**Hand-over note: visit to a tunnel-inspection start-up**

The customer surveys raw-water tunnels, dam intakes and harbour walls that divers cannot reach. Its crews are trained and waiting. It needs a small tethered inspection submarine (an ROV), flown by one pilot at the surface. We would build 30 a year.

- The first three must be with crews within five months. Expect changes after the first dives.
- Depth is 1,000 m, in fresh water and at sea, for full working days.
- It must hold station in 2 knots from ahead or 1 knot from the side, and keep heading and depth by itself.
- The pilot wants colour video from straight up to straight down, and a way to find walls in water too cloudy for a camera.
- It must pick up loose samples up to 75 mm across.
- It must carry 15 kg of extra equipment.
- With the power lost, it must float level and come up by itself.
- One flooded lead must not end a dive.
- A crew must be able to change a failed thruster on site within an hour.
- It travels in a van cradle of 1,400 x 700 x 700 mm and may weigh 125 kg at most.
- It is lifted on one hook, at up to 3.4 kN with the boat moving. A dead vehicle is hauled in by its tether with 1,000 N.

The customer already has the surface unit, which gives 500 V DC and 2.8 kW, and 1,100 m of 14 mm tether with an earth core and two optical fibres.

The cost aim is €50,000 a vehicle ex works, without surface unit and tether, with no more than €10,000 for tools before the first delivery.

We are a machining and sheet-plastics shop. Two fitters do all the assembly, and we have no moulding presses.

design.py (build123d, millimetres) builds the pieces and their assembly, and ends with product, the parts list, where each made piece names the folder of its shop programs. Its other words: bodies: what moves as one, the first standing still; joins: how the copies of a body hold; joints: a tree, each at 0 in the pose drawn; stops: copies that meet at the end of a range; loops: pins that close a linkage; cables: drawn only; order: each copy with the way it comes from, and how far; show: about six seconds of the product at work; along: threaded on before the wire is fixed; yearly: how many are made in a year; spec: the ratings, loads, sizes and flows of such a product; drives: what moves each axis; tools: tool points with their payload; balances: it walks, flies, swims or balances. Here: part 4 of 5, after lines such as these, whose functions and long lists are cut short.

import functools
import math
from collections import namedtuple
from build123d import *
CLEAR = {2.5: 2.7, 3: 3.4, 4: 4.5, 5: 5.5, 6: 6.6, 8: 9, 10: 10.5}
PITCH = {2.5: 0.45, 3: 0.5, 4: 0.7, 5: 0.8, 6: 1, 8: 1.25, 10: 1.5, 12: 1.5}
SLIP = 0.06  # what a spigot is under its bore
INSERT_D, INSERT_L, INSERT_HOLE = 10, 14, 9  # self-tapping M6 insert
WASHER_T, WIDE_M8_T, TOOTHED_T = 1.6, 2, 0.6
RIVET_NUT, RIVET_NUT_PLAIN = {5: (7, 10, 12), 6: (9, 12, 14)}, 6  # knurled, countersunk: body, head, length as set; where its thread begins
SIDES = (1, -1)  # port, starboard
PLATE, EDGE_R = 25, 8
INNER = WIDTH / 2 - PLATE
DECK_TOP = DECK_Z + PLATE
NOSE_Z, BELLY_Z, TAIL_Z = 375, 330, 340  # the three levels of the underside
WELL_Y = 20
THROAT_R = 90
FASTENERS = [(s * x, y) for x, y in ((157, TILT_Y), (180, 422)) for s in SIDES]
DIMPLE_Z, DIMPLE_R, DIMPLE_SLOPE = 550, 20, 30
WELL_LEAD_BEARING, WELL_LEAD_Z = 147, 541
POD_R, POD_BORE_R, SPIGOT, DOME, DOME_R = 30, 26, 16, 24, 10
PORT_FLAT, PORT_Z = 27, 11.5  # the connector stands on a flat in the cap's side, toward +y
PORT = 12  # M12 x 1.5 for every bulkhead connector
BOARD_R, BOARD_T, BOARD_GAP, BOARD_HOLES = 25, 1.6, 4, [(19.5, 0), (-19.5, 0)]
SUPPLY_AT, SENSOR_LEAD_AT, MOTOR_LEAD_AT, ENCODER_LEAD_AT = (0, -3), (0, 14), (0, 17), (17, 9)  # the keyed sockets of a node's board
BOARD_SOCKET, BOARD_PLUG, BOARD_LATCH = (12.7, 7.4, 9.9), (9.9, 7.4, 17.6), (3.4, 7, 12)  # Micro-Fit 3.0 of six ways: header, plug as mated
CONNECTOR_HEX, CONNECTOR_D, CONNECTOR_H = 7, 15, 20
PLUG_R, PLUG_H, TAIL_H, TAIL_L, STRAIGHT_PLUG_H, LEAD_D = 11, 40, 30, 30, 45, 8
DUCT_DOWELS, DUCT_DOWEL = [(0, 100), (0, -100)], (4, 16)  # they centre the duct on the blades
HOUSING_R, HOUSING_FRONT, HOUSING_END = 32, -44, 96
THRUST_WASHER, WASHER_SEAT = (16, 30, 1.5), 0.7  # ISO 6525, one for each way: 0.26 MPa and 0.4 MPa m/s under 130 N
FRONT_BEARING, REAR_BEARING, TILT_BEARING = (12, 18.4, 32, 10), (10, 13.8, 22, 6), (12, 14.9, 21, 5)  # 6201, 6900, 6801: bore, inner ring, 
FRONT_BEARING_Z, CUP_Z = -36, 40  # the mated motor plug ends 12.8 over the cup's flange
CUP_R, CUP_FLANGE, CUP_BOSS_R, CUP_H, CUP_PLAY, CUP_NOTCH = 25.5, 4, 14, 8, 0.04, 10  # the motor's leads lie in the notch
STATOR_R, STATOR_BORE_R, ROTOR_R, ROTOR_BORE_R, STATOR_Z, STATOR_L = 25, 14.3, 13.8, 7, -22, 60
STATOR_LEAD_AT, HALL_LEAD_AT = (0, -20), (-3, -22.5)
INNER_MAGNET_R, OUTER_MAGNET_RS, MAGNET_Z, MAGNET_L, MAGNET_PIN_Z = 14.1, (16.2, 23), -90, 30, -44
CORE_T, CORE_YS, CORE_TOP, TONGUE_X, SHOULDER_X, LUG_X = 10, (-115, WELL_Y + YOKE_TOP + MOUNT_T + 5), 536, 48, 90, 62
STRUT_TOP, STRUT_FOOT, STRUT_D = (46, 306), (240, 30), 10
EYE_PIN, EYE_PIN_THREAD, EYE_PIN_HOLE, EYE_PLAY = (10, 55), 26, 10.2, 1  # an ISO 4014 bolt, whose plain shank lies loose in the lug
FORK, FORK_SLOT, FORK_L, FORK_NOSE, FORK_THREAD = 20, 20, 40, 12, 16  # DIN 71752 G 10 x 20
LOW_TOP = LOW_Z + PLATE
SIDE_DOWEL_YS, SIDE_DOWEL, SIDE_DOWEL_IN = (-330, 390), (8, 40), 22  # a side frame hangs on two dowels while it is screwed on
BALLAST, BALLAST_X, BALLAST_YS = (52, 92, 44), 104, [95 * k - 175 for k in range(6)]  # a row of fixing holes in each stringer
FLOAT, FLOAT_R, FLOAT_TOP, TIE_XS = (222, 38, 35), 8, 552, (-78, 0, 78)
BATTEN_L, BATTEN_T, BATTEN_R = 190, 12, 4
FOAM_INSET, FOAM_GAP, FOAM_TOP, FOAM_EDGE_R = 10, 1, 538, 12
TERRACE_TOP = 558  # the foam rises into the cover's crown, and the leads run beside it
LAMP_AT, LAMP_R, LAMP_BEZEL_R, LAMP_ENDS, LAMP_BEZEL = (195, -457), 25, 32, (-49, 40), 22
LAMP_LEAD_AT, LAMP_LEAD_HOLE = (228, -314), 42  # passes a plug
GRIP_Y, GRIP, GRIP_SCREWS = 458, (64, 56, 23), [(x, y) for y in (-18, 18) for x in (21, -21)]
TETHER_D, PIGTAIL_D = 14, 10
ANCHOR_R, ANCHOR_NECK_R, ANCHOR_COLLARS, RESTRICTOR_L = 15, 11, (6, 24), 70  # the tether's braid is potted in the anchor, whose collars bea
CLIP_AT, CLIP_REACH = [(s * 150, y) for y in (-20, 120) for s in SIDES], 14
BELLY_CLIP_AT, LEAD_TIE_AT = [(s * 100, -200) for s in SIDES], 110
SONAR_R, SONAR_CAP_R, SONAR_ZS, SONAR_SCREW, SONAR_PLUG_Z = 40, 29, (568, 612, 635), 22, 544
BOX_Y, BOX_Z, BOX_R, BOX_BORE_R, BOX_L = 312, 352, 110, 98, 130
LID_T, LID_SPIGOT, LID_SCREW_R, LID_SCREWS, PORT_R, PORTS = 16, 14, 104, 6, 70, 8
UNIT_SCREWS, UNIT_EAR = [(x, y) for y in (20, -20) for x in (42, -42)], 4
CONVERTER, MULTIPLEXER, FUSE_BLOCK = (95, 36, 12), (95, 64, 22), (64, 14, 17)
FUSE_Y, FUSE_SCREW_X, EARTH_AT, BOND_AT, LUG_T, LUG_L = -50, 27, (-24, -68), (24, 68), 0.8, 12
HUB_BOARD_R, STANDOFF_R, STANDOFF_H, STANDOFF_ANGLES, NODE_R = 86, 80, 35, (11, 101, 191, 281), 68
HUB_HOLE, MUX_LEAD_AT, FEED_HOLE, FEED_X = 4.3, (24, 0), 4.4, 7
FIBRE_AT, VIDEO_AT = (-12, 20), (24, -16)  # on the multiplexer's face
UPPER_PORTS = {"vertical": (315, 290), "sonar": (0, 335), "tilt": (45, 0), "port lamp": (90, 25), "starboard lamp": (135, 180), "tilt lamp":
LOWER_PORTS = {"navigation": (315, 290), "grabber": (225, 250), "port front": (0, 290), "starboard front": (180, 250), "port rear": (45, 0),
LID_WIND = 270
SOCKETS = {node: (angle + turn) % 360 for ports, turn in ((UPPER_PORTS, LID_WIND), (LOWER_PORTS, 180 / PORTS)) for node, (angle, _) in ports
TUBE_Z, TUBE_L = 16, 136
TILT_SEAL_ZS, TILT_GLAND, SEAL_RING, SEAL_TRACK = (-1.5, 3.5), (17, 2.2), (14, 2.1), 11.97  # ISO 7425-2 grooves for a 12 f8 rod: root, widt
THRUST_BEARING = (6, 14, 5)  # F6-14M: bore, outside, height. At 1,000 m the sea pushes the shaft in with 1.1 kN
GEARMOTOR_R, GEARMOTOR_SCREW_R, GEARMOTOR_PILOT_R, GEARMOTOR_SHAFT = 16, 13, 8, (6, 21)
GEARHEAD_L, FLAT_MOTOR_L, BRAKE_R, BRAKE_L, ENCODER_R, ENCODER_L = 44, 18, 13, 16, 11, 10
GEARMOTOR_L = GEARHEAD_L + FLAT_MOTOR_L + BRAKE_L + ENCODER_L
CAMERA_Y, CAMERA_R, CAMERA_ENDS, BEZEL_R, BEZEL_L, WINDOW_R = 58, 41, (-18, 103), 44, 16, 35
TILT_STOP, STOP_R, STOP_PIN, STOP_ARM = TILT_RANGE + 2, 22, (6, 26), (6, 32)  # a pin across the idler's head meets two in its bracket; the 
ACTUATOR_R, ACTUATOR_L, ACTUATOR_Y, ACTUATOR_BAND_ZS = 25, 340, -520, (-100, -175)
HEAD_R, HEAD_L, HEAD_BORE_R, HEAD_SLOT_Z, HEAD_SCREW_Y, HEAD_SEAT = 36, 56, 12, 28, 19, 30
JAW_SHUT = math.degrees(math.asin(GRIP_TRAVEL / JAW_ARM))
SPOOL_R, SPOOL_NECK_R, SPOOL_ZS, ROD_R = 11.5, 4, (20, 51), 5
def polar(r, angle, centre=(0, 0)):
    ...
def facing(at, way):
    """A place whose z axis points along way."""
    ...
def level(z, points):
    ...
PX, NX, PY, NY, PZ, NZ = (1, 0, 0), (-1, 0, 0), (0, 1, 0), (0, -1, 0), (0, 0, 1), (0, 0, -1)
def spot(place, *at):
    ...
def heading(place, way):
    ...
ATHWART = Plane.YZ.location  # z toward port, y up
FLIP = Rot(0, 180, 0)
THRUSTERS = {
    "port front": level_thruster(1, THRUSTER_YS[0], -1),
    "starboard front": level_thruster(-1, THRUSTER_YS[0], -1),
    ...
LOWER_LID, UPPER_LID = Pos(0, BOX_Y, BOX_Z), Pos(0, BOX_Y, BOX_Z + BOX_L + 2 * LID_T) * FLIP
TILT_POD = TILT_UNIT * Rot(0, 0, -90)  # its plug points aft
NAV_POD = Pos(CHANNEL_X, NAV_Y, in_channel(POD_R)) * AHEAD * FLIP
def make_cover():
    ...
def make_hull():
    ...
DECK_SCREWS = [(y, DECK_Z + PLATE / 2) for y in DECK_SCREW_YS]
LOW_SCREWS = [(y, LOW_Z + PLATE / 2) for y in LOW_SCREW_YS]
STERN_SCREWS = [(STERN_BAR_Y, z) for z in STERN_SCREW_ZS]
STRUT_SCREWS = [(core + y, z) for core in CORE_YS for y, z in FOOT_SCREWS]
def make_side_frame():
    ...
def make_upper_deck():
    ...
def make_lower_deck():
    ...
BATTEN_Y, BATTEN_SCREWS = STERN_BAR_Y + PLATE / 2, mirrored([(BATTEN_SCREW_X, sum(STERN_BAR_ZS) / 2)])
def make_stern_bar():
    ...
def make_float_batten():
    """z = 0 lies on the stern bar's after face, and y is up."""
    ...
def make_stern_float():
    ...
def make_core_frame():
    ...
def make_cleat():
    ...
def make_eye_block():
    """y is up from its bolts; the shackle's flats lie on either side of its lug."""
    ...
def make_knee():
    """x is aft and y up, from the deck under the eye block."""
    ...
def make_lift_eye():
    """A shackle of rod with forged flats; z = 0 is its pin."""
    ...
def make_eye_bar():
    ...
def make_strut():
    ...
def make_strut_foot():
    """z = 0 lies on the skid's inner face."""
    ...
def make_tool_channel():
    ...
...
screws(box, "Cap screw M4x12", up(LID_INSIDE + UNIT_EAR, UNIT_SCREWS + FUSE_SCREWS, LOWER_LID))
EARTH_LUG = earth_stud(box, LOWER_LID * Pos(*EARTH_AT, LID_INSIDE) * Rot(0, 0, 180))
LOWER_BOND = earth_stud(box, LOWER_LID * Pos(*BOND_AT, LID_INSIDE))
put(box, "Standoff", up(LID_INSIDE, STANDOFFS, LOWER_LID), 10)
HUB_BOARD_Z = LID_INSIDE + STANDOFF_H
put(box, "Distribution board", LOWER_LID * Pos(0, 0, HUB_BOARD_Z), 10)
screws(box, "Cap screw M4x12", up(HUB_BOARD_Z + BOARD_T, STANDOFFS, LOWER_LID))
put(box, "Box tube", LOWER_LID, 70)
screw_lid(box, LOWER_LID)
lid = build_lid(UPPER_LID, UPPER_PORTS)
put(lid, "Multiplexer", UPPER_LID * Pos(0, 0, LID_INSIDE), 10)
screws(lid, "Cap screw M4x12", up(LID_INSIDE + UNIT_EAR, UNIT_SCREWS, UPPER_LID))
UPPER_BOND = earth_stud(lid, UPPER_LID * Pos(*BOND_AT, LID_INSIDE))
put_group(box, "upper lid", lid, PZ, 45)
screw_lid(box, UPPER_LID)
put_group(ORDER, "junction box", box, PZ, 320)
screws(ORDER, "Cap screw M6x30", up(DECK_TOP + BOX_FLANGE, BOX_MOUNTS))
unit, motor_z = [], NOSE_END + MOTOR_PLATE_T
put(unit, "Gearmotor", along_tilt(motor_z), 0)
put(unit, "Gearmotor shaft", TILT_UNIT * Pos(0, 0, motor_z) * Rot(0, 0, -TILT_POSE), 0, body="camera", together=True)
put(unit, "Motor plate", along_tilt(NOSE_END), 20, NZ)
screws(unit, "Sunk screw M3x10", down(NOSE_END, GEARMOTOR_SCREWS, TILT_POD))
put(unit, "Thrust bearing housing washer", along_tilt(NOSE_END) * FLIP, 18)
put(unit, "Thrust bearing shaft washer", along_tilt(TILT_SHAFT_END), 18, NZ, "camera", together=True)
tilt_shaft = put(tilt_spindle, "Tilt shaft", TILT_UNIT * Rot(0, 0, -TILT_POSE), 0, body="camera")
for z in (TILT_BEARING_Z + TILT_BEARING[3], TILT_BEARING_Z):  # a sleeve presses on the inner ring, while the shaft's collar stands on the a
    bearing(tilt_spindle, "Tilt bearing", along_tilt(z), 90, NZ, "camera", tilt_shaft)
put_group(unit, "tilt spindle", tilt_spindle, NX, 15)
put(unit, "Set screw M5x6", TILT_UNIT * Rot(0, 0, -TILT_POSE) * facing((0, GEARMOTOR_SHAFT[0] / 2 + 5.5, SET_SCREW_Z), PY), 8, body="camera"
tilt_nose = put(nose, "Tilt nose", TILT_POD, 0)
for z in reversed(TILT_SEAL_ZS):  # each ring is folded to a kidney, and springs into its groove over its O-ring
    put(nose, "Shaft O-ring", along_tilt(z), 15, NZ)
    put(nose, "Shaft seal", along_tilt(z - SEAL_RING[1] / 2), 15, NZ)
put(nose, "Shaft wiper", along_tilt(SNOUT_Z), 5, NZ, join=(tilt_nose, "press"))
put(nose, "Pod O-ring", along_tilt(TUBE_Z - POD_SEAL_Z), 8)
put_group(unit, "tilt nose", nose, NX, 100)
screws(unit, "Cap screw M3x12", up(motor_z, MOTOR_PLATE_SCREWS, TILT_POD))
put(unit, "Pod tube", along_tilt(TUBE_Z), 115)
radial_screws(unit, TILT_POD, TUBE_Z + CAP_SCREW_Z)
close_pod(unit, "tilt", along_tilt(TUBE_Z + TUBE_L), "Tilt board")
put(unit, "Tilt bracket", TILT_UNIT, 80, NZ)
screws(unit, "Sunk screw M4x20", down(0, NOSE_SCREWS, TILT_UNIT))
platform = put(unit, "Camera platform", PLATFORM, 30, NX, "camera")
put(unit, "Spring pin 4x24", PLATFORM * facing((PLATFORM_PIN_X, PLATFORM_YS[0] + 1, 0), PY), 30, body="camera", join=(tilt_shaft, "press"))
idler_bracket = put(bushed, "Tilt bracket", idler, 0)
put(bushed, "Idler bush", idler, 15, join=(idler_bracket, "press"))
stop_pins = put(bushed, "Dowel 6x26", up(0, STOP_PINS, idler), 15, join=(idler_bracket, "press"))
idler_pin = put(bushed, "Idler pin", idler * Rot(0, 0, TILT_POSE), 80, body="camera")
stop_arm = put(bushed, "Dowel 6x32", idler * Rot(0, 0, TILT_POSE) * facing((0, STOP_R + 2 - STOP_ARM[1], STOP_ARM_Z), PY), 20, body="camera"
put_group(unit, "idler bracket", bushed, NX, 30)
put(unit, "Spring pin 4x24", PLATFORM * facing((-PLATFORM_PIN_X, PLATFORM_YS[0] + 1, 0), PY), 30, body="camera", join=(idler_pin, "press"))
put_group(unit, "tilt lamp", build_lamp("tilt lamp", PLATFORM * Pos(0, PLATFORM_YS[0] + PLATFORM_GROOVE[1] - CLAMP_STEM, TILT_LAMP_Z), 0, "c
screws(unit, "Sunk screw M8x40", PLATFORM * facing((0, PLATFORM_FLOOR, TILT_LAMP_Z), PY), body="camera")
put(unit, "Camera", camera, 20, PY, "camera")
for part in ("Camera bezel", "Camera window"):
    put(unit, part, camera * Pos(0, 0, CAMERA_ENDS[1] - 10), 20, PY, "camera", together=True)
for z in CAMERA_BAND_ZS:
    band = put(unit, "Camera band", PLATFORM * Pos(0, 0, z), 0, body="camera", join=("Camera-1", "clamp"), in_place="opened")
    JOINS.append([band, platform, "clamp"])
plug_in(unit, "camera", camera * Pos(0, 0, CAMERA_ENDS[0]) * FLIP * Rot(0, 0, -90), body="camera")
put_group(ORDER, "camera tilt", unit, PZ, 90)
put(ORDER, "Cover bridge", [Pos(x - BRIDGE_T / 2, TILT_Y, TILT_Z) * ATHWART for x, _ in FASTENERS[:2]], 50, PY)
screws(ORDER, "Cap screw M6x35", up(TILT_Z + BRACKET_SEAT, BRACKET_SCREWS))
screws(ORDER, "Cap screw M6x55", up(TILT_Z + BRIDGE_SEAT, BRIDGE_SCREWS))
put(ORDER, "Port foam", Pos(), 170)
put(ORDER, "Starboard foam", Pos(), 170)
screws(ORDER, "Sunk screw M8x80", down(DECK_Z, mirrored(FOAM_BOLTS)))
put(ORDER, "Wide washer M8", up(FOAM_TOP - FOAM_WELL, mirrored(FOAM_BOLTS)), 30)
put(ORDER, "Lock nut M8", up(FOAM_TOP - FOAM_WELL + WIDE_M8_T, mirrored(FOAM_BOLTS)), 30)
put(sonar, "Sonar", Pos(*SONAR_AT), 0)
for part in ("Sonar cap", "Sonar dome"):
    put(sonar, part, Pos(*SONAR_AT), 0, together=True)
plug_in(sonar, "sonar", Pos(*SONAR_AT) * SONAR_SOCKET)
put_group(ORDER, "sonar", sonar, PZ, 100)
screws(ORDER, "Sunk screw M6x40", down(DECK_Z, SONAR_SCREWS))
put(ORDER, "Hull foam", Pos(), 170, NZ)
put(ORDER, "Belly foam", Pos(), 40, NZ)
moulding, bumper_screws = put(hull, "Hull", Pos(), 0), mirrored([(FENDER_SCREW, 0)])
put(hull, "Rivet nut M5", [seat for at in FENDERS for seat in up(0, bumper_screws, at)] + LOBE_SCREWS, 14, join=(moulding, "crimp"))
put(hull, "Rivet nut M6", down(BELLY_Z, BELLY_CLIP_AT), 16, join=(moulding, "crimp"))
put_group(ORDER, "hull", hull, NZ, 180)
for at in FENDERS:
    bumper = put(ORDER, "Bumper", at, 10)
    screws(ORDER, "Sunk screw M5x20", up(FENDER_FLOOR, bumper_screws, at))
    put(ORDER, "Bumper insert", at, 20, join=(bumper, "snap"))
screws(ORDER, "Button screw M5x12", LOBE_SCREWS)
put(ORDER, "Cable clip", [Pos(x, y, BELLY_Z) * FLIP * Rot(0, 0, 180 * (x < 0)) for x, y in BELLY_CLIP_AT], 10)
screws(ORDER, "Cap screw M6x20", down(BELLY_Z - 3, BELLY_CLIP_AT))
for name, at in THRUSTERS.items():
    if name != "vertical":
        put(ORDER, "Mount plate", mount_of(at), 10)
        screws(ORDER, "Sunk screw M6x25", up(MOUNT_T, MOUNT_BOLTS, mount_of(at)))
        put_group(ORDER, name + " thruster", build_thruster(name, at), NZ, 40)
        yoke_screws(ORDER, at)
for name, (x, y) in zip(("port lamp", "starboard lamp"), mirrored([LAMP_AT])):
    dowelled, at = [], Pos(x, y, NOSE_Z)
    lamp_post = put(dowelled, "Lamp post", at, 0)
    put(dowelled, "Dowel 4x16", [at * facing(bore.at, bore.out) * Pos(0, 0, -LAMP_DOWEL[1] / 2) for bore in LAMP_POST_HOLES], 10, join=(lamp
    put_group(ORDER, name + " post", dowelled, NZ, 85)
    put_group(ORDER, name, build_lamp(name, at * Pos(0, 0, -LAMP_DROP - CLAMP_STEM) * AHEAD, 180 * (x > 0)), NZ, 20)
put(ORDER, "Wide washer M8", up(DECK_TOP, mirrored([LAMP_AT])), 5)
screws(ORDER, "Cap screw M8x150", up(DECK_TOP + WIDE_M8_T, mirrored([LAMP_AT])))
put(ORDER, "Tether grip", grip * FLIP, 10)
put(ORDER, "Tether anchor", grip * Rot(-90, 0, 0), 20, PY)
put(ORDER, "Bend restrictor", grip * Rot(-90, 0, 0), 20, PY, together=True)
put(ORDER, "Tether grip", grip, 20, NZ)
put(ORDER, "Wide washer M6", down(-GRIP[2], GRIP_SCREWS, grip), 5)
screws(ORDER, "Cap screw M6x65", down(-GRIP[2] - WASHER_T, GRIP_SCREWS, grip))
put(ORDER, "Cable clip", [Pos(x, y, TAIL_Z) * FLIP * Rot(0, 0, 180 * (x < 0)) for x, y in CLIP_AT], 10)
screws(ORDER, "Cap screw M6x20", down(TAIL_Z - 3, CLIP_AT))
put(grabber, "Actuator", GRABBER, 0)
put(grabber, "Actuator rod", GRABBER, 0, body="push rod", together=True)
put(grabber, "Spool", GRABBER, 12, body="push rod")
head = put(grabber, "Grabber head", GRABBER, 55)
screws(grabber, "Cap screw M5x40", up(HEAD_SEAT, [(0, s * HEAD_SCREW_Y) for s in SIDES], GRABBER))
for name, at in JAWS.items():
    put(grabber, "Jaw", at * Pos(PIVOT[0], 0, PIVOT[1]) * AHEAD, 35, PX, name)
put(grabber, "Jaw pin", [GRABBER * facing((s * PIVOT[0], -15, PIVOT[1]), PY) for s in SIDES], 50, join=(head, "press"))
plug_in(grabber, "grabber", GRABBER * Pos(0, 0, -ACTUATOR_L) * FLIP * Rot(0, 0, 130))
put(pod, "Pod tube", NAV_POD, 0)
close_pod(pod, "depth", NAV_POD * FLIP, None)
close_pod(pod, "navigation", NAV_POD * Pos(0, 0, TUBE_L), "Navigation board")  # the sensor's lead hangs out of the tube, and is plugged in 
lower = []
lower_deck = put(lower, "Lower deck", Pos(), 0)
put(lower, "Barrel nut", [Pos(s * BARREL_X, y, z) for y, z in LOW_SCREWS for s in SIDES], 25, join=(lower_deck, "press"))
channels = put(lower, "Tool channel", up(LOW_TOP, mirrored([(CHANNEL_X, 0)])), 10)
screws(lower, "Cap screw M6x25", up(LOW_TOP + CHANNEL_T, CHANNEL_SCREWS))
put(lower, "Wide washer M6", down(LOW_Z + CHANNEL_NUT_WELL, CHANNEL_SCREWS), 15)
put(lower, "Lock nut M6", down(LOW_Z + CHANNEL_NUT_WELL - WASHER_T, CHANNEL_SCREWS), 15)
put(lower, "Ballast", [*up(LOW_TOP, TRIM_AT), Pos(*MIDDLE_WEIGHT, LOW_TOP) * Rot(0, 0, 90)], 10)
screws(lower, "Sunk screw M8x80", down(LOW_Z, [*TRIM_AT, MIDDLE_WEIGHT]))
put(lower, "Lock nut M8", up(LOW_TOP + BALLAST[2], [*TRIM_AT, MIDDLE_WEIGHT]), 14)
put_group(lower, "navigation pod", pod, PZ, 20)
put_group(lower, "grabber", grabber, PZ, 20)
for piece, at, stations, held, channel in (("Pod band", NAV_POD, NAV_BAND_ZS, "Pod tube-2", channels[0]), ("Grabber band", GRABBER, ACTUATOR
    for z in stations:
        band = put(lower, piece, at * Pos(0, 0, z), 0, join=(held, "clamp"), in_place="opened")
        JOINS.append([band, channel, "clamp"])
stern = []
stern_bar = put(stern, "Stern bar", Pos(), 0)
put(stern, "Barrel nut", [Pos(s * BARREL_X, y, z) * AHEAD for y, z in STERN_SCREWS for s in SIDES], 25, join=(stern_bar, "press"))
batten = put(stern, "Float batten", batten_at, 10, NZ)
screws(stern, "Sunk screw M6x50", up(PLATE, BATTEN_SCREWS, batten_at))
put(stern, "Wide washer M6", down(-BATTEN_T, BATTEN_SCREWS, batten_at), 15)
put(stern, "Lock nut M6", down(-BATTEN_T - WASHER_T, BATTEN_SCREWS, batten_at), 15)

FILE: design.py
for side, name in zip(SIDES, ("port side", "starboard side")):
    steps, out = [], (side, 0, 0)
    put(steps, "Side frame", Pos(side * (INNER + PLATE / 2) - PLATE / 2, 0) * ATHWART, 0)
    put(steps, "Strut foot", [Pos(side * INNER, y) * ATHWART * Rot(0, 90 + 90 * side, 0) for y in CORE_YS], 10)
    screws(steps, "Sunk screw M6x40", outside(side, STRUT_SCREWS))
    put_group(ORDER, name, steps, out, 60)
    screws(ORDER, "Sunk screw M6x55", outside(side, DECK_SCREWS))
for k, (side, y) in enumerate((s, y) for y in CORE_YS for s in SIDES):
    foot, top = (Vector(side * x, y, z) for x, z in (STRUT_FOOT, STRUT_TOP))
    ends = [Plane(origin=a, x_dir=Vector(PY).cross(b - a), z_dir=b - a).location for a, b in ((foot, top), (top, foot))]
    strut, toward = [], math.copysign(1, y - WELL_Y)
    rod = put(strut, "Strut", ends[0] * Pos(0, 0, FORK_L - FORK_THREAD), 0)
    put(strut, "Thin nut M10", [end * Pos(0, 0, FORK_L) for end in ends], 25, NZ)
    put(strut, "Fork", ends, 20, NZ)
    ORDER.append({"group": f"strut {k + 1}", "steps": strut})
    aside = Vector(PY).cross(top - foot).normalized() * -side
    ORDER.append({"put": [f"@strut {k + 1}"], "from": list(aside), "travel": 60})
    screws(ORDER, "Bolt M10x35", [facing(pin - Vector(0, toward * FORK / 2), (0, -toward, 0)) for pin in (foot, top)])
    put(ORDER, "Lock nut M10", [facing(pin + Vector(0, toward * FORK / 2), (0, toward, 0)) for pin in (foot, top)], 16)
    if y > WELL_Y:
        put(ORDER, "Lead tie", ends[1] * Pos(0, 0, LEAD_TIE_AT), 0, join=(rod, "tie"), in_place="tied")
put_group(ORDER, "lower deck", lower, NZ, 130)
put_group(ORDER, "stern bar", stern, PY, 30)
for side in SIDES:
    screws(ORDER, "Sunk screw M6x55", outside(side, LOW_SCREWS + STERN_SCREWS))

# Stern float and cover
stern_float = put(ORDER, "Stern float", Pos(0, BATTEN_Y + BATTEN_T + FLOAT[1] / 2, FLOAT_TOP - FLOAT[2]), 10, PY)
for x in TIE_XS:
    tie = put(ORDER, "Cable tie", Pos(x, 0) * ATHWART, 0, join=(stern_float, "tie"), in_place="tied")
    JOINS.append([tie, batten, "tie"])
put(ORDER, "Cover", Pos(), 180)
put(ORDER, "Cover fastener", up(DIMPLE_Z, FASTENERS), 20)


# ---------------------------------------------------------------- Cables
def tail(name, body="frame"):
    return [body, spot(TAILS[name], 0, 0, 0), heading(TAILS[name], PZ)]


def lead(node, *way, side=1, body="frame", d=LEAD_D):
    """From the junction box to a node's plug, through (x, y, z, direction) points given for the port side."""
    _, end, out = tail(node, body)
    points = [p if p[0] == "camera" else ["frame", (side * p[0], p[1], p[2]), (side * p[3][0], *p[3][1:])] for p in way]
    return {"d": d, "finish": "black rubber", "through": [tail(node + " port"), *points, [body, end, [-v for v in out]]]}


def wire(frame, *way, d=3, finish="red plastic"):
    return {"d": d, "finish": finish, "through": [["frame", spot(frame, *p[:3]), heading(frame, p[3])] for p in way]}


OVER_FOAM, UNDER_HULL, CLIP_X, TETHER_Z = FOAM_TOP + 6, TAIL_Z - LEAD_D / 2 - 1.5, CLIP_AT[0][0] - CLIP_REACH, TAIL_Z - GRIP[2]
OVER_TERRACE, OVER_BALLAST = TERRACE_TOP + LEAD_D / 2, LOW_TOP + BALLAST[2] + LEAD_D / 2 + 1
LAMP_WAY = [(222, 190, OVER_FOAM, NY), (224, -20, OVER_FOAM, NY), (218, -200, OVER_FOAM, NY), (218, LAMP_LEAD_AT[1], DECK_TOP, NZ), (*LAMP_LEAD_AT, 335, NZ), (262, -346, 294, NY)]
STRUT_RUN = (Vector(*STRUT_FOOT) - Vector(*STRUT_TOP)).normalized()
STRUT_WAY = [(STRUT_TOP[0] + s * STRUT_RUN.X, CORE_YS[1] + (STRUT_D + LEAD_D) / 2, STRUT_TOP[1] + s * STRUT_RUN.Y, (STRUT_RUN.X, 0, STRUT_RUN.Y)) for s in (LEAD_TIE_AT - 10, LEAD_TIE_AT + 10)]
CABLES = [
    lead("vertical", (80, 165, OVER_FOAM, NY), (*polar(THROAT_R + 5, WELL_LEAD_BEARING - 90, (0, WELL_Y)), WELL_LEAD_Z + 3, (*polar(-1, WELL_LEAD_BEARING - 90), 0))),
    lead("sonar", (168, 248, OVER_FOAM, (0.7, -0.7, 0)), (204, 170, OVER_FOAM, NY), (204, 29, OVER_FOAM, NY), (196.4, 10.6, OVER_FOAM, (-0.7, -0.7, 0))),
    lead("tilt", (175, 295, OVER_FOAM, (0.5, -0.85, 0)), (213, 170, OVER_FOAM, NY), (214, 40, OVER_FOAM, NY), (208, -205, OVER_FOAM, NY), (222, -252, 514, (0.45, -0.3, -0.85))),
    lead("port lamp", (150, 365, OVER_FOAM, (0.75, -0.65, 0)), *LAMP_WAY),
    lead("starboard lamp", (185, 305, OVER_FOAM, (0.55, -0.8, 0)), *LAMP_WAY, side=-1),
    lead("camera", (-96, 175, OVER_TERRACE, (-0.35, -0.95, 0)), (-120, 50, OVER_TERRACE, NY), (-66, -112, OVER_TERRACE, (0.65, -0.75, 0)), (-14, -178, 500, (0.4, -0.7, -0.55)), (5, -228, 484, NY), (12, -275, 440, (0, -0.5, -0.85)), (20, -322, 425, (0, -1, 0)), (12, -342, 455, PZ), body="camera", d=7),
    lead("tilt lamp", (-112, 222, OVER_TERRACE, (-0.2, -1, 0)), (-131, 50, OVER_TERRACE, NY), (-68, -123, OVER_TERRACE, (0.65, -0.75, 0)), (-23, -182, 500, (0.4, -0.7, -0.55)), (-5, -228, 484, NY), (-8, -268, 440, (-0.1, -0.25, -0.95)), (-28, -296, 392, (-0.6, -0.8, 0)), (-48, -330, 412, (0, -0.8, 0.6)), body="camera", d=7),
    lead("navigation", *STRUT_WAY, (153, 149, 190, (0.85, -0.5, 0)), (173, 115, 195, (0.1, -1, -0.1))),
    lead("grabber", *STRUT_WAY, (128, CORE_YS[1] + 10, 170, NZ), (124, 142, 125, (-0.1, -0.6, -0.8)), (119, 65, OVER_BALLAST, NY), (119, 5, OVER_BALLAST, NY), (117, -104, 126, (0.1, -1, 0.1)), side=-1),
]
for side, name in zip(SIDES, ("port", "starboard")):
    clips = [(CLIP_X, y + d, UNDER_HULL, NY) for _, y in CLIP_AT[::-2] for d in (10, -10)]
    CABLES.append(lead(name + " front", *clips, (104, -130, 328, (-0.35, -0.9, -0.1)), *[(BELLY_CLIP_AT[0][0] - CLIP_REACH, BELLY_CLIP_AT[0][1] + d, BELLY_Z - TAIL_Z + UNDER_HULL, NY) for d in (10, -10)], (54, -275, 322, (-0.3, -0.95, 0)), (59, -347, 323, (0.5, -0.8, -0.27)), side=side))
    CABLES.append(lead(name + " rear", (112, 325, 326, NY), (126, 245, 332, (0.4, -0.9, 0)), (218, 202, 322, (0.97, -0.05, -0.25)), side=side))
# A slack pigtail joins the junction box to the anchor. The tether leaves through the bend restrictor and comes up astern, where tape wraps it.
PIGTAIL = [(0, BOX_Y - PORT_R + TERMINATION_L, TETHER_Z, PY), (0, 357, TETHER_Z - 24, PY), (0, GRIP_Y + ANCHOR_ENDS[0], TETHER_Z, PY)]
TETHER = [
    *[(0, GRIP_Y + ANCHOR_ENDS[1] + run, TETHER_Z, PY) for run in (0, RESTRICTOR_L)],
    (-40, 680, 440, (-0.35, 0, 0.9)), (-154, 610, 548, (-0.88, -0.46, 0.12)), (-233, 569, 555, (-0.89, -0.46, 0)), (-408, 486, 545, (-0.92, -0.39, -0.08)),
]
CABLES += [wire(Pos(), *PIGTAIL, d=PIGTAIL_D, finish="black rubber"), wire(Pos(), *TETHER, d=TETHER_D, finish="yellow plastic"), wire(Pos(), *TETHER[3:5], d=TETHER_D + 5, finish="black rubber")]


def coil(r, start, end, z0, z1, count):
    """Points of a wire that winds about the z axis from one angle to another."""
    rise = (z1 - z0) / abs(math.radians(end - start) * r)
    return [(*polar(r, angle), z0 + (z1 - z0) * k / (count - 1), (*polar(1, angle + math.copysign(90, end - start)), rise)) for k in range(count) for angle in [start + (end - start) * k / (count - 1)]]


# Inside each pod. The connector's tails make a turn in the cap's hollow, so that their plug is mated before the board goes on.
STUB_END, BOARD_FACE = (0, PORT_FLAT - PORT, PORT_Z), NODE_BOARD_Z - BOARD_T
SUPPLY_WAY = [(*STUB_END, NY), (-5, 5, 14, (-0.7, -0.7, 0.2)), *coil(9.5, 215, 375, 16, 15, 3), (2, 5, 10, (-0.7, -0.45, -0.55)), (*SUPPLY_AT, NODE_BOARD_Z + BOARD_PLUG[2], NZ)]
CABLES += [wire(cap, *SUPPLY_WAY) for cap in NODE_CAPS]
# The leads of motors and depth sensor wind one and a half turns or more, and reach their sockets with the cap drawn a hand's width out.
OVER_CUP = CUP_Z + CUP_FLANGE + 2.5
MOTOR_WAY = [(*STATOR_LEAD_AT, STATOR_Z + STATOR_L, PZ), *coil(22, -45, 180, OVER_CUP + 6, OVER_CUP + 5, 5), *coil(18, 255, 405, OVER_CUP + 2, OVER_CUP, 4), (*MOTOR_LEAD_AT, HOUSING_END + BOARD_FACE - BOARD_PLUG[2], PZ)]
HALL_WAY = [(*HALL_LEAD_AT, STATOR_Z + STATOR_L, PZ), (*HALL_LEAD_AT, OVER_CUP + 2, PZ), *coil(10, -30, 690, OVER_CUP + 7, OVER_CUP + 13, 9), (*ENCODER_LEAD_AT, HOUSING_END + BOARD_FACE, PZ)]
CABLES += [wire(pod, *way, d=d) for way, d in ((MOTOR_WAY, 4), (HALL_WAY, 2)) for pod in PLACES["Motor housing"]]
CABLES.append(wire(NAV_POD, (*spot(FLIP, *STUB_END), NY), (0, 3, 0, PZ), (0, 0, SPIGOT, PZ), *coil(17, -110, 400, 38, 94, 8), (*SENSOR_LEAD_AT, TUBE_L + BOARD_FACE, PZ)))
# The tilt motor's leads lie in a bight beside it: phases, Hall sensors and brake in one, the encoder in the other.
TILT_BOARD_Z = TUBE_Z + TUBE_L + BOARD_FACE
CABLES.append(wire(TILT_POD, (*MOTOR_LEAD_AT, TILT_BOARD_Z, NZ), (0, 21, 80, NZ), (21, 0, 55, NY), (0, -22, 80, PZ), (0, -GEARMOTOR_R, motor_z + GEARHEAD_L + FLAT_MOTOR_L - 4, (0, 0.7, 0.7)), d=4))
CABLES.append(wire(TILT_POD, (-ENCODER_LEAD_AT[0], ENCODER_LEAD_AT[1], TILT_BOARD_Z, NZ), (-17, 13, 90, NZ), (-21, -1, 74, NY), (-15, -15, 90, PZ), (*polar(ENCODER_R, 225), motor_z + GEARMOTOR_L - 3, (0.5, 0.5, 0.7)), d=2.5))
# Inside the junction box: each port to the board, the tether to the converters and the multiplexer, and these to the board.
# All that goes to the upper lid winds three quarters of a turn or more, so that the lid lifts 200 mm and a hand reaches the plugs.
BOARD_TOP, BOX_TOP = HUB_BOARD_Z + BOARD_T, BOX_L + 2 * LID_T
UNDER_LID = BOX_TOP - LID_INSIDE
for node, (angle, _) in UPPER_PORTS.items():
    if node in SOCKETS:
        CABLES.append(wire(LOWER_LID, (*polar(PORT_R, angle), BOX_TOP - PORT, NZ), (*polar(PORT_R, angle), UNDER_LID + 3, NZ), *coil(PORT_R + 2, angle + 12, angle + LID_WIND - 16, UNDER_LID - 8, BOARD_TOP + 30, 6), (*polar(NODE_R, SOCKETS[node]), BOARD_TOP, NZ)))
for node, (angle, _) in LOWER_PORTS.items():
    if node in SOCKETS:
        socket = SOCKETS[node]
        CABLES.append(wire(LOWER_LID, (*polar(PORT_R, angle), PORT, PZ), (*polar(PORT_R, angle), LID_INSIDE - 4, PZ), (*polar(HUB_BOARD_R + 6, angle), BOARD_TOP, PZ), (*polar(NODE_R + 12, socket - 11), BOARD_TOP + 22, (*polar(1, socket + 116), 0)), (*polar(NODE_R, socket), BOARD_TOP, NZ)))
FUSE_TOP = LID_INSIDE + FUSE_BLOCK[2]
CABLES.append(wire(LOWER_LID, (-2, 2 - PORT_R, PORT, PZ), (-2, 2 - PORT_R, FUSE_TOP - 4, PZ), (-8.5, -59, FUSE_TOP + 10, (-0.6, 0.8, 0)), (-15, FUSE_Y, FUSE_TOP, NZ), d=2.5))
for _, y in UNIT_SCREWS[::2]:
    top = LID_INSIDE + CONVERTER[2]
    CABLES.append(wire(LOWER_LID, (15, FUSE_Y, FUSE_TOP, PZ), (22 + y / 5, (FUSE_Y + y) / 2, top + 17, PY), (25, y, top, NZ), d=2.5))
    CABLES.append(wire(LOWER_LID, (2, 2 - PORT_R, PORT, PZ), (2, 2 - PORT_R, top, PZ), (-18 - y / 3, (y - PORT_R) / 2, top + 19, PY), (-25, y, top, NZ), d=2.5, finish="black plastic"))
    CABLES.append(wire(LOWER_LID, (0, y, top, PZ), (0, y, HUB_BOARD_Z, PZ), d=6))
# Earth: the tether's core to the lower lid, and a bond from there to the upper lid.
CABLES.append(wire(LOWER_LID, (-2, -1 - PORT_R, PORT, PZ), (-2, -1 - PORT_R, LID_INSIDE - 5, PZ), (*EARTH_LUG, (-0.9, 0, -0.4)), d=2.5, finish="green plastic"))
CABLES.append(wire(LOWER_LID, (*LOWER_BOND, NX), (0, 80, LID_INSIDE + 14, (0, 0.7, 0.7)), (0, HUB_BOARD_R + 6, BOARD_TOP, PZ), *coil(HUB_BOARD_R + 2, 112, 420, BOARD_TOP + 30, UNDER_LID - 3, 7), (*UPPER_BOND, NX), d=2.5, finish="green plastic"))

# The multiplexer: the tether's fibre, its supply and both RS-485 pairs (control and sonar) from the board, and the video coax straight from the camera's connector.
MUX_FACE, CAMERA_PORT = UNDER_LID - MULTIPLEXER[2], polar(PORT_R - 3, UPPER_PORTS["camera"][0])
CABLES.append(wire(LOWER_LID, (0, -3 - PORT_R, PORT, PZ), (0, -3 - PORT_R, LID_INSIDE, PZ), (0, -6 - HUB_BOARD_R, BOARD_TOP, PZ), (12, -70, BOARD_TOP + 23, (0.6, 0.8, 0)), *coil(52, 315, 560, BOARD_TOP + 25, BOARD_TOP + 30, 6), (-15, -28, BOARD_TOP + 25, (0.6, 0.8, 0)), (-12, 0, BOARD_TOP + 25, PY), (*FIBRE_AT, MUX_FACE, PZ), d=2, finish="yellow plastic"))
CABLES.append(wire(LOWER_LID, (*MUX_LEAD_AT, BOARD_TOP, PZ), *coil(42, 40, 500, BOARD_TOP + 27, BOARD_TOP + 33, 9), (-MUX_LEAD_AT[0], 0, MUX_FACE, PZ), d=4))
VIDEO_COAX = wire(LOWER_LID, (*CAMERA_PORT, BOX_TOP - PORT, NZ), (*CAMERA_PORT, UNDER_LID - 4, NZ), (-20, -32, MUX_FACE - 7, (0.9, 0.4, -0.1)), (12, -20, MUX_FACE - 10, (0.9, 0.35, 0)), (*VIDEO_AT, MUX_FACE, PZ), d=2.5, finish="blue plastic")
CABLES.append(VIDEO_COAX)


def copies(name, piece):
    return [at * piece for at in PLACES[name]]


if __name__ == "__main__":
    assembly = Compound(children=[
        *copies("Side frame", make_side_frame()),  # Side frame
        *copies("Upper deck", make_upper_deck()),  # Upper deck
        *copies("Lower deck", make_lower_deck()),  # Lower deck
        *copies("Stern bar", make_stern_bar()),  # Stern bar
        *copies("Cover", make_cover()),  # Cover
        *copies("Hull", make_hull()),  # Hull
        *copies("Stern float", make_stern_float()),  # Stern float
        *copies("Hull foam", make_hull_foam()),  # Hull foam
        *copies("Belly foam", make_belly_foam()),  # Belly foam
        *copies("Port foam", make_port_foam()),  # Port foam
        *copies("Starboard foam", make_starboard_foam()),  # Starboard foam
        *copies("Core frame", make_core_frame()),  # Core frame
        *copies("Cleat", make_cleat()),  # Cleat
        *copies("Lift eye", make_lift_eye()),  # Lift eye
        *copies("Eye bar", make_eye_bar()),  # Eye bar
        *copies("Strut", make_strut()),  # Strut
        *copies("Strut foot", make_strut_foot()),  # Strut foot
        *copies("Tool channel", make_tool_channel()),  # Tool channel
        *copies("Thruster pillar", make_thruster_pillar()),  # Thruster pillar
        *copies("Hull pillar", make_hull_pillar()),  # Hull pillar
        *copies("Cover post", make_cover_post()),  # Cover post
        *copies("Cover bridge", make_cover_bridge()),  # Cover bridge
        *copies("Tether grip", make_tether_grip()),  # Tether grip
        *copies("Pod cap", make_pod_cap()),  # Pod cap
        *copies("Pod tube", make_pod_tube()),  # Pod tube
        *copies("Drive board", make_drive_board()),  # Drive board
        *copies("Navigation board", make_navigation_board()),  # Navigation board
        *copies("Distribution board", make_distribution_board()),  # Distribution board
        *copies("Motor housing", make_motor_housing()),  # Motor housing
        *copies("Motor shaft", make_motor_shaft()),  # Motor shaft
        *copies("Bearing cup", make_bearing_cup()),  # Bearing cup
        *copies("Isolation shell", make_isolation_shell()),  # Isolation shell
        *copies("Sleeve bearing", make_sleeve_bearing()),  # Sleeve bearing
        *copies("Propeller", make_propeller()),  # Propeller
        *copies("Duct", make_duct()),  # Duct
        *copies("Yoke", make_yoke()),  # Yoke
        *copies("Mount plate", make_mount_plate()),  # Mount plate
        *copies("Box tube", make_box_tube()),  # Box tube
        *copies("Box lid", make_box_lid()),  # Box lid
        *copies("Tilt nose", make_tilt_nose()),  # Tilt nose
        *copies("Tilt shaft", make_tilt_shaft()),  # Tilt shaft
        *copies("Idler pin", make_idler_pin()),  # Idler pin
        *copies("Motor plate", make_motor_plate()),  # Motor plate
        *copies("Tilt bracket", make_tilt_bracket()),  # Tilt bracket
        *copies("Idler bush", make_idler_bush()),  # Idler bush
        *copies("Camera platform", make_camera_platform()),  # Camera platform
        *copies("Lamp clamp", make_lamp_clamp()),  # Lamp clamp
        *copies("Lamp post", make_lamp_post()),  # Lamp post
        *copies("Grabber head", make_grabber_head()),  # Grabber head
        *copies("Jaw", make_jaw()),  # Jaw
        *copies("Spool", make_spool()),  # Spool
        *copies("Eye block", make_eye_block()),  # Eye block
        *copies("Knee", make_knee()),  # Knee
        *copies("Float batten", make_float_batten()),  # Float batten
        *copies("Hub ring", make_hub_ring()),  # Hub ring
        *copies("Thrust collar", make_thrust_collar()),  # Thrust collar
        *copies("Tilt board", make_tilt_board()),  # Tilt board
        *copies("Connector", make_connector()),  # Connector
        *copies("Plug", make_plug()),  # Plug
        *copies("Straight plug", make_straight_plug()),  # Straight plug
        *copies("Board plug", make_board_plug()),  # Board plug
        *copies("Blanking plug", make_blanking_plug()),  # Blanking plug
        *copies("Tether termination", make_tether_termination()),  # Tether termination
        *copies("Tether anchor", make_tether_anchor()),  # Tether anchor
        *copies("Bend restrictor", make_bend_restrictor()),  # Bend restrictor
        *copies("Depth sensor", make_depth_sensor()),  # Depth sensor
        *copies("Stator", make_ring(2 * STATOR_BORE_R, 2 * STATOR_R - SLIP, STATOR_L)),  # Stator
        *copies("Rotor", make_ring(2 * ROTOR_BORE_R, 2 * ROTOR_R, STATOR_L)),  # Rotor
        *copies("Inner magnet", make_inner_magnet()),  # Inner magnet
        *copies("Outer magnet", make_ring(2 * OUTER_MAGNET_RS[0], 2 * OUTER_MAGNET_RS[1], MAGNET_L)),  # Outer magnet
        *copies("Gearmotor", make_gearmotor()),  # Gearmotor
        *copies("Gearmotor shaft", make_gearmotor_shaft()),  # Gearmotor shaft
        *copies("Actuator", make_actuator()),  # Actuator
        *copies("Actuator rod", make_actuator_rod()),  # Actuator rod
        *copies("Camera", make_camera()),  # Camera
        *copies("Camera bezel", make_camera_bezel()),  # Camera bezel
        *copies("Camera window", make_ring(0, 2 * WINDOW_R, 8)),  # Camera window
        *copies("Lamp", make_lamp()),  # Lamp
        *copies("Lamp glass", make_ring(0, 2 * LAMP_R - 2, 6)),  # Lamp glass
        *copies("Sonar", make_sonar()),  # Sonar
        *copies("Sonar cap", make_sonar_cap()),  # Sonar cap
        *copies("Sonar dome", make_sonar_dome()),  # Sonar dome
        *copies("Converter", make_converter()),  # Converter
        *copies("Multiplexer", make_multiplexer()),  # Multiplexer
        *copies("Anode", make_anode()),  # Anode
        *copies("Pod anode", make_pod_anode()),  # Pod anode
        *copies("Ballast", make_ballast()),  # Ballast
        *copies("Bumper", make_bumper()),  # Bumper
        *copies("Bumper insert", make_bumper_insert()),  # Bumper insert
        *copies("Cover fastener", make_cover_fastener()),  # Cover fastener
        *copies("Fork", make_fork()),  # Fork
        *copies("Barrel nut", make_barrel_nut()),  # Barrel nut
        *copies("Standoff", make_standoff()),  # Standoff
        *copies("Board spacer", make_ring(CLEAR[2.5], 5, BOARD_GAP)),  # Board spacer
        *copies("Camera band", make_camera_band()),  # Camera band
        *copies("Grabber band", make_grabber_band()),  # Grabber band
        *copies("Pod band", make_pod_band()),  # Pod band
        *copies("Cable tie", make_cable_tie()),  # Cable tie
        *copies("Cable clip", make_cable_clip()),  # Cable clip
        *copies("Spring pin 3x16", make_pin(3, 16)),  # Spring pin 3x16
        *copies("Spring pin 4x24", make_pin(4, 24)),  # Spring pin 4x24
        *copies("Jaw pin", make_pin(6, 30)),  # Jaw pin
        *copies("Snap ring", make_snap_ring()),  # Snap ring
        *copies("Threaded insert", make_ring(6, INSERT_D, INSERT_L)),  # Threaded insert
        *copies("Rivet nut M5", make_rivet_nut(5)),  # Rivet nut M5
        *copies("Rivet nut M6", make_rivet_nut(6)),  # Rivet nut M6
        *copies("Lead tie", make_lead_tie()),  # Lead tie
        *copies("Gap pad", make_gap_pad()),  # Gap pad
        *copies("Fuse block", make_fuse_block()),  # Fuse block
        *copies("Earth lug", make_earth_lug()),  # Earth lug
        *copies("Toothed washer M4", make_ring(4.3, 8, TOOTHED_T)),  # Toothed washer M4
        *copies("Toothed washer M5", make_ring(5.3, 10, TOOTHED_T)),  # Toothed washer M5
        *copies("Thrust washer", make_ring(*THRUST_WASHER)),  # Thrust washer
        *copies("Thrust bearing shaft washer", make_ring(*THRUST_BEARING[:2], THRUST_BEARING[2] / 2)),  # Thrust bearing shaft washer
        *copies("Thrust bearing housing washer", make_ring(THRUST_BEARING[0] + 0.2, THRUST_BEARING[1], THRUST_BEARING[2] / 2)),  # Thrust bearing housing washer
        *copies("Wide washer M6", make_ring(6.4, 18, WASHER_T)),  # Wide washer M6
        *copies("Wide washer M8", make_ring(8.4, 24, WIDE_M8_T)),  # Wide washer M8
        *copies("Front bearing inner ring", make_inner_ring(*FRONT_BEARING)),  # Front bearing inner ring
        *copies("Front bearing outer ring", make_outer_ring(*FRONT_BEARING)),  # Front bearing outer ring
        *copies("Rear bearing inner ring", make_inner_ring(*REAR_BEARING)),  # Rear bearing inner ring
        *copies("Rear bearing outer ring", make_outer_ring(*REAR_BEARING)),  # Rear bearing outer ring
        *copies("Tilt bearing inner ring", make_inner_ring(*TILT_BEARING)),  # Tilt bearing inner ring
        *copies("Tilt bearing outer ring", make_outer_ring(*TILT_BEARING)),  # Tilt bearing outer ring
        *copies("Pod O-ring", make_o_ring(48, 2)),  # Pod O-ring
        *copies("Shell O-ring", make_o_ring(38, 2)),  # Shell O-ring
        *copies("Box O-ring", make_o_ring(190, 3)),  # Box O-ring
        *copies("Shaft O-ring", make_o_ring(14, 1.8)),  # Shaft O-ring
        *copies("Shaft seal", make_ring(SEAL_TRACK, *SEAL_RING)),  # Shaft seal
        *copies("Shaft wiper", make_shaft_wiper()),  # Shaft wiper
        *copies("Washer M8", make_ring(8.4, 16, WASHER_T)),  # Washer M8
        *copies("Dowel 4x16", make_pin(*DUCT_DOWEL)),  # Dowel 4x16
        *copies("Dowel 6x26", make_pin(*STOP_PIN)),  # Dowel 6x26
        *copies("Dowel 6x32", make_pin(*STOP_ARM)),  # Dowel 6x32
        *copies("Dowel 8x40", make_pin(*SIDE_DOWEL)),  # Dowel 8x40
        *copies("Thin nut M10", make_nut(10, 5)),  # Thin nut M10
        *copies("Set screw M5x6", make_set_screw(5, 6)),  # Set screw M5x6
        *copies("Bolt M8x45", make_bolt(8, 45)),  # Bolt M8x45
        *copies("Bolt M10x35", make_bolt(10, 35)),  # Bolt M10x35
        *copies("Bolt M10x55", make_bolt(*EYE_PIN)),  # Bolt M10x55
        *copies("Button screw M5x12", make_button_screw(5, 12)),  # Button screw M5x12
        *copies("Cap screw M2.5x10", make_cap_screw(2.5, 10)),  # Cap screw M2.5x10
        *copies("Cap screw M3x12", make_cap_screw(3, 12)),  # Cap screw M3x12
        *copies("Cap screw M4x8", make_cap_screw(4, 8)),  # Cap screw M4x8
        *copies("Cap screw M4x12", make_cap_screw(4, 12)),  # Cap screw M4x12
        *copies("Cap screw M5x25", make_cap_screw(5, 25)),  # Cap screw M5x25
        *copies("Cap screw M5x35", make_cap_screw(5, 35)),  # Cap screw M5x35
        *copies("Cap screw M5x40", make_cap_screw(5, 40)),  # Cap screw M5x40
        *copies("Cap screw M6x20", make_cap_screw(6, 20)),  # Cap screw M6x20
        *copies("Cap screw M6x25", make_cap_screw(6, 25)),  # Cap screw M6x25
        *copies("Cap screw M6x30", make_cap_screw(6, 30)),  # Cap screw M6x30
        *copies("Cap screw M6x35", make_cap_screw(6, 35)),  # Cap screw M6x35
        *copies("Cap screw M6x55", make_cap_screw(6, 55)),  # Cap screw M6x55
        *copies("Cap screw M6x65", make_cap_screw(6, 65)),  # Cap screw M6x65
        *copies("Cap screw M8x25", make_cap_screw(8, 25)),  # Cap screw M8x25
        *copies("Cap screw M8x150", make_cap_screw(8, 150)),  # Cap screw M8x150
        *copies("Lock nut M6", make_lock_nut(6)),  # Lock nut M6
        *copies("Lock nut M8", make_lock_nut(8)),  # Lock nut M8
        *copies("Lock nut M10", make_lock_nut(10)),  # Lock nut M10
        *copies("Sunk screw M3x10", make_sunk_screw(3, 10)),  # Sunk screw M3x10
        *copies("Sunk screw M4x12", make_sunk_screw(4, 12)),  # Sunk screw M4x12
        *copies("Sunk screw M4x16", make_sunk_screw(4, 16)),  # Sunk screw M4x16
        *copies("Sunk screw M4x20", make_sunk_screw(4, 20)),  # Sunk screw M4x20
        *copies("Sunk screw M5x12", make_sunk_screw(5, 12)),  # Sunk screw M5x12
        *copies("Sunk screw M5x20", make_sunk_screw(5, 20)),  # Sunk screw M5x20
        *copies("Sunk screw M6x25", make_sunk_screw(6, 25)),  # Sunk screw M6x25
        *copies("Sunk screw M6x30", make_sunk_screw(6, 30)),  # Sunk screw M6x30
        *copies("Sunk screw M6x40", make_sunk_screw(6, 40)),  # Sunk screw M6x40
        *copies("Sunk screw M6x50", make_sunk_screw(6, 50)),  # Sunk screw M6x50
        *copies("Sunk screw M6x55", make_sunk_screw(6, 55)),  # Sunk screw M6x55
        *copies("Sunk screw M8x40", make_sunk_screw(8, 40)),  # Sunk screw M8x40
        *copies("Sunk screw M8x65", make_sunk_screw(8, 65)),  # Sunk screw M8x65
        *copies("Sunk screw M8x80", make_sunk_screw(8, 80)),  # Sunk screw M8x80
    ])

# ---------------------------------------------------------------- Product
ALLOY, STEEL, ACETAL, PP = "aluminium 6061-T6", "stainless steel 316", "acetal (POM)", "PP"
CREAM, RED, YELLOW, BLACK, DARK = "#e4dabb plastic", "#c4201c plastic", "#f0be14 plastic", "black plastic", "#5a1814 plastic"
ANODISED, GREY, BRIGHT = "black anodised", "anodised aluminium", "stainless steel"
MOTOR = "frameless brushless motor 50 x 60, 48 V 400 W 2 N m, with Hall sensors"
COUPLING = "permanent magnet coupling 3 N m, potted on steel back irons"
THRUST = "thrust ball bearing F6-14M, 6 x 14 x 5"

GEARMOTOR = "brushless gear motor 32 x 88 mm, 48 V 15 W, planetary 246:1, with encoder and brake"
ACTUATOR = "subsea lead screw linear actuator 48 V 30 W 600 N, self-locking, oil-compensated, with RS-485 driver"
CAMERA = "subsea colour camera 48 V 5 W, 3.8 mm lens, composite video, 1000 m"
LAMP = "subsea LED lamp 48 V 35 W 3200 lm, dimmed over RS-485, 1000 m"
SONAR = "scanning sonar 48 V 4 W, RS-485, 1000 m"
ANCHOR = "potted strength termination for 14 mm aramid tether, 10 kN, with flatted neck and polyurethane bend restrictor"


def made(name, material, finish, **more):
    return {name: {"folder": name.lower().replace(" ", "_"), "material": material, "finish": finish, **more}}


def bought(name, finish, grams, *threads, **more):
    return {"bought": name, "finish": finish, "grams": grams, **({"threads": list(threads)} if threads else {}), **more}


def standard(name):
    return {"bought": name, "material": STEEL, "finish": BRIGHT}


def thread(male, d, start, end, pitch=None):
    return {"male": male, "d": d, "pitch": pitch or PITCH[d], "from": start, "to": end}


def sockets(d, mouths, depth):
    return [thread(False, d, (x, y, z), (x, y, z + depth)) for x, y, z in mouths]


def boss(at):
    return thread(True, CONNECTOR_D, spot(at, 0, 0, CONNECTOR_HEX), spot(at, 0, 0, CONNECTOR_H), 1)


def joint(name, moves, at, axis, kind="hinge", **more):
    return {"name": name, "type": kind, "on": "frame", "moves": moves, "at": spot(at, 0, 0, 0), "axis": heading(at, axis), **more}


def spin(port_front, starboard_front, port_rear, starboard_rear, vertical):
    return {name + " thruster": 360 * turns for name, turns in zip(THRUSTERS, (port_front, starboard_front, port_rear, starboard_rear, vertical))}


JAW_SWING = math.ceil(10 * JAW_SHUT) / 10
STUB = thread(True, PORT, (0, 0, 0), (0, 0, -PORT))
SLEEVE = thread(False, CONNECTOR_D, (0, 0, CONNECTOR_HEX), (0, 0, CONNECTOR_H), 1)

product = {
    "name": "Tethered inspection ROV",
    "yearly": 30,
    "pieces": {
        **made("Side frame", PP, CREAM),
        **made("Upper deck", PP, RED),
        **made("Lower deck", PP, CREAM),
        **made("Stern bar", PP, CREAM),
        **made("Cover", PP, YELLOW),
        **made("Hull", PP, RED),
        **made("Stern float", "foam", "#e8832a plastic"),  # rigid syntactic foam of 350 kg/m3 for 1,000 m
        **made("Hull foam", "foam", RED),  # rigid syntactic foam of 350 kg/m3 for 1,000 m
        **made("Belly foam", "foam", RED),  # rigid syntactic foam of 350 kg/m3 for 1,000 m
        **made("Port foam", "foam", DARK),  # rigid syntactic foam of 350 kg/m3 for 1,000 m
        **made("Starboard foam", "foam", DARK),  # rigid syntactic foam of 350 kg/m3 for 1,000 m
        **made("Core frame", "phenolic laminate", BLACK),
        **made("Cleat", ALLOY, GREY),
        **made("Lift eye", STEEL, BRIGHT),
        **made("Eye bar", STEEL, BRIGHT),
        **made("Strut", STEEL, BRIGHT),
        **made("Strut foot", ALLOY, ANODISED),
        **made("Tool channel", "aluminium 5052-H32", GREY),
        **made("Thruster pillar", ALLOY, GREY),
        **made("Hull pillar", ALLOY, GREY),
        **made("Cover post", ALLOY, GREY),
        **made("Cover bridge", ALLOY, ANODISED),
        **made("Tether grip", ACETAL, BLACK),
        **made("Pod cap", ALLOY, ANODISED),
        **made("Pod tube", ALLOY, ANODISED),
        **made("Drive board", "FR4", "green plastic"),
        **made("Navigation board", "FR4", "green plastic"),
        **made("Distribution board", "FR4", "green plastic"),
        **made("Motor housing", ALLOY, ANODISED),
        **made("Motor shaft", STEEL, BRIGHT),
        **made("Bearing cup", ALLOY, "aluminium"),
        **made("Isolation shell", "titanium grade 2", BRIGHT),
        **made("Sleeve bearing", ACETAL, "white plastic"),
        **made("Propeller", "PA12", "#a8181c plastic"),
        **made("Duct", PP, BLACK),
        **made("Yoke", ALLOY, ANODISED),
        **made("Mount plate", ALLOY, GREY),
        **made("Box tube", ALLOY, ANODISED),
        **made("Box lid", ALLOY, ANODISED),
        **made("Tilt nose", ALLOY, ANODISED),
        **made("Tilt shaft", STEEL, BRIGHT),
        **made("Idler pin", STEEL, BRIGHT),
        **made("Motor plate", ALLOY, "aluminium"),
        **made("Tilt bracket", ALLOY, ANODISED),
        **made("Idler bush", ACETAL, BLACK),
        **made("Camera platform", ACETAL, CREAM),
        **made("Lamp clamp", ALLOY, GREY),
        **made("Lamp post", ACETAL, BLACK),
        **made("Grabber head", ALLOY, ANODISED),
        **made("Jaw", ALLOY, ANODISED),
        **made("Spool", STEEL, BRIGHT),
        **made("Eye block", ALLOY, ANODISED),
        **made("Knee", ALLOY, ANODISED),
        **made("Float batten", PP, CREAM),
        **made("Hub ring", ACETAL, "white plastic"),
        **made("Thrust collar", STEEL, BRIGHT),
        **made("Tilt board", "FR4", "green plastic"),
        "Connector": bought("wet-mate bulkhead connector M12x1.5, 600 V 20 A on 8 pins of 10 A (two a pole, RS-485 pair, video pair), tails with keyed plugs", BRIGHT, 45, STUB, boss(Pos())),  # every piece in a port brings its own face O-ring
        "Plug": bought("wet-mate right-angle plug, 8 sockets, keyed, with locking sleeve", "black rubber", 30, SLEEVE),
        "Straight plug": bought("wet-mate straight plug, 8 sockets, keyed, with locking sleeve", "black rubber", 25, SLEEVE),
        "Board plug": bought("Micro-Fit 3.0 header 43045-0612 with its latching plug 43025-0600", BLACK, 3),  # drawn as one
        "Blanking plug": bought("sealed test plug M12x1.5", BRIGHT, 28, STUB),
        "Tether termination": bought("right-angle tether plug and its bulkhead socket, 1 kV 10 A with earth and two fibres, M12x1.5", "black rubber", 140, STUB),  # plug and socket are drawn as one
        "Tether anchor": bought(ANCHOR, BRIGHT, 190),
        "Bend restrictor": bought(ANCHOR, "black rubber", 22),
        "Depth sensor": bought("pressure sensor 200 bar 3.3 V, M12x1.5", BRIGHT, 35, STUB),
        "Stator": bought(MOTOR, "copper", 480),
        "Rotor": bought(MOTOR, "blackened steel", 200),
        "Inner magnet": bought(COUPLING, BRIGHT, 130, material="mild steel S235"),  # NdFeB on a steel hub
        "Outer magnet": bought(COUPLING, BRIGHT, 190, material="mild steel S235"),  # NdFeB and steel, sealed in a stainless can
        "Gearmotor": bought(GEARMOTOR, BRIGHT, 340, *sockets(3, level(0, GEARMOTOR_SCREWS), 6)),
        "Gearmotor shaft": bought(GEARMOTOR, BRIGHT, 5),
        "Actuator": bought(ACTUATOR, "#3a2a2c paint", 1400, boss(Pos(0, 0, -ACTUATOR_L) * FLIP), *sockets(5, [(0, s * HEAD_SCREW_Y, 0) for s in SIDES], -13)),
        "Actuator rod": bought(ACTUATOR, BRIGHT, 40, thread(True, 6, (0, 0, SPOOL_ZS[0]), (0, 0, SPOOL_ZS[0] + 9))),
        "Camera": bought(CAMERA, ANODISED, 850, boss(Pos(0, 0, CAMERA_ENDS[0]) * FLIP), thread(False, 2 * WINDOW_R + 10, (0, 0, CAMERA_ENDS[1]), (0, 0, CAMERA_ENDS[1] - 10), 1)),
        "Camera bezel": bought(CAMERA, BRIGHT, 85, thread(True, 2 * WINDOW_R + 10, (0, 0, 0), (0, 0, 9.5), 1)),
        "Camera window": bought(CAMERA, "clear", 75),
        "Lamp": bought(LAMP, "aluminium", 320, boss(Pos(0, 0, LAMP_ENDS[0]) * FLIP)),
        "Lamp glass": bought(LAMP, "clear", 27),
        "Sonar": bought(SONAR, ANODISED, 800, boss(SONAR_SOCKET), *sockets(6, [(0, s * SONAR_SCREW, DECK_TOP) for s in SIDES], 18)),
        "Sonar cap": bought(SONAR, "white plastic", 130),
        "Sonar dome": bought(SONAR, "clear", 30),
        "Converter": bought("isolated DC converter 500 V to 48 V 1400 W", BLACK, 150),
        "Multiplexer": bought("fibre multiplexer 48 V 6 W, 3 video, 2 RS-485, 4 RS-232", "aluminium", 180),
        "Anode": bought("zinc anode 50 x 10", "zinc", 125),
        "Pod anode": bought("zinc button anode 18 x 6, hollow-backed for a 60 mm tube", "zinc", 10),
        "Ballast": bought("plastic-coated lead trim weight 2 kg", "grey paint", 2060),
        "Bumper": bought("fender profile 42 mm with end caps", "black rubber", 85, material="rubber EPDM"),
        "Bumper insert": bought("fender insert strip 24 mm", "#6a2438 plastic", 50, material="rubber EPDM"),
        "Cover fastener": bought("slotted panel fastener M6x16, 30 mm head, A4 stainless", BRIGHT, 21, thread(True, 6, (0, 0, 0), (0, 0, -16))),
        "Fork": bought("fork end DIN 71752 G 10x20, A4 stainless", "blackened steel", 74, *sockets(STRUT_D, [(0, 0, FORK_L)], FORK_SLOT - FORK_L)),
        "Barrel nut": bought("barrel nut M6, 10 x 20, A4 stainless", BRIGHT, 10, thread(False, 6, (-4, 0, 0), (4, 0, 0))),
        "Standoff": bought("hexagon spacer M4 x 35, male and female", "brass", 12, thread(True, 4, (0, 0, 0), (0, 0, -8)), *sockets(4, [(0, 0, STANDOFF_H)], -12)),
        "Board spacer": bought("nylon spacer 2.7 x 5 x 4", "white plastic", 0.1),
        "Camera band": bought("hose clamp DIN 3017 100-120, A4 stainless band", BRIGHT, 35, flexible=True),
        "Grabber band": bought("hose clamp DIN 3017 50-70, A4 stainless band", BRIGHT, 17, flexible=True),
        "Pod band": bought("hose clamp DIN 3017 60-80, A4 stainless band", BRIGHT, 18, flexible=True),
        "Cable tie": bought("nylon cable tie 8 x 200", BLACK, 3, flexible=True),
        "Cable clip": bought("nylon P-clip 8 mm", BLACK, 2),
        "Spring pin 3x16": bought("spring pin ISO 8752 3x16, stainless", BRIGHT, 0.6),
        "Spring pin 4x24": bought("spring pin ISO 8752 4x24, stainless", BRIGHT, 1.5),
        "Jaw pin": bought("coiled spring pin ISO 8750 6x30, stainless", BRIGHT, 4.5),
        "Snap ring": bought("snap ring (circlip) for a 60 mm shaft, stainless", BRIGHT, 5, flexible=True),
        "Threaded insert": bought("self-tapping threaded insert M6, 10 x 14, A4 stainless", BRIGHT, 5, thread(False, 6, (0, 0, INSERT_L), (0, 0, 0)), thread(True, INSERT_D, (0, 0, INSERT_L), (0, 0, 0), -1.5)),
        "Rivet nut M5": bought("knurled countersunk blind rivet nut M5, A4 stainless", BRIGHT, 2, thread(False, 5, (0, 0, -RIVET_NUT_PLAIN), (0, 0, -RIVET_NUT[5][2])), set=True),
        "Rivet nut M6": bought("knurled countersunk blind rivet nut M6, A4 stainless", BRIGHT, 4, thread(False, 6, (0, 0, -RIVET_NUT_PLAIN), (0, 0, -RIVET_NUT[6][2])), set=True),
        "Lead tie": bought("nylon cable tie 4.8 x 120", BLACK, 0.6, flexible=True),
        "Gap pad": bought("self-adhesive thermal pad 14 x 6 x 4.5, 3 W/m K", "grey plastic", 0.8, material="silicone"),
        "Fuse block": bought("covered fuse holder with fuse 6.3 x 32, 8 A 600 V DC", BLACK, 20),
        "Earth lug": bought("earth ring terminal M4, 1.5 mm2", "copper", 1),
        "Toothed washer M4": bought("toothed washer DIN 6798 A M4, A4 stainless", BRIGHT, 0.15),
        "Toothed washer M5": bought("toothed washer DIN 6798 A M5, A4 stainless", BRIGHT, 0.25),
        "Thrust washer": bought("plain thrust washer ISO 6525 16 x 30 x 1.5, PEEK compound for use under water, 1.3 MPa m/s", BLACK, 1.1),
        "Thrust bearing shaft washer": bought(THRUST, BRIGHT, 2),
        "Thrust bearing housing washer": bought(THRUST, BRIGHT, 2),
        "Wide washer M6": bought("wide washer ISO 7093 M6, A4 stainless", BRIGHT, 2.8),
        "Wide washer M8": bought("wide washer ISO 7093 M8, A4 stainless", BRIGHT, 6),
        "Front bearing inner ring": {"bought": "BEARING 6201"},
        "Front bearing outer ring": {"bought": "BEARING 6201"},
        "Rear bearing inner ring": {"bought": "BEARING 6900"},
        "Rear bearing outer ring": {"bought": "BEARING 6900"},
        "Tilt bearing inner ring": {"bought": "BEARING 6801"},
        "Tilt bearing outer ring": {"bought": "BEARING 6801"},
        "Pod O-ring": {"bought": "ORING 48x2", "material": "rubber NBR"},
        "Shell O-ring": {"bought": "ORING 38x2", "material": "rubber NBR"},
        "Box O-ring": {"bought": "ORING 190x3", "material": "rubber NBR"},
        "Shaft O-ring": {"bought": "ORING 14x1.8", "material": "rubber NBR"},
        "Shaft seal": bought("rotary slipper ring for a 12 mm shaft and an ISO 7425-2 groove, polyurethane, 300 bar", "white plastic", 0.1, material="TPU"),
        "Shaft wiper": bought("shaft lip seal 12 x 18 x 3, without spring", "black rubber", 0.5, material="rubber NBR"),
        "Washer M8": standard("ISO7089 M8"),
        "Dowel 4x16": standard("ISO2338 4x16"),
        "Dowel 6x26": standard("ISO2338 6x26"),
        "Dowel 6x32": standard("ISO2338 6x32"),
        "Dowel 8x40": standard("ISO2338 8x40"),
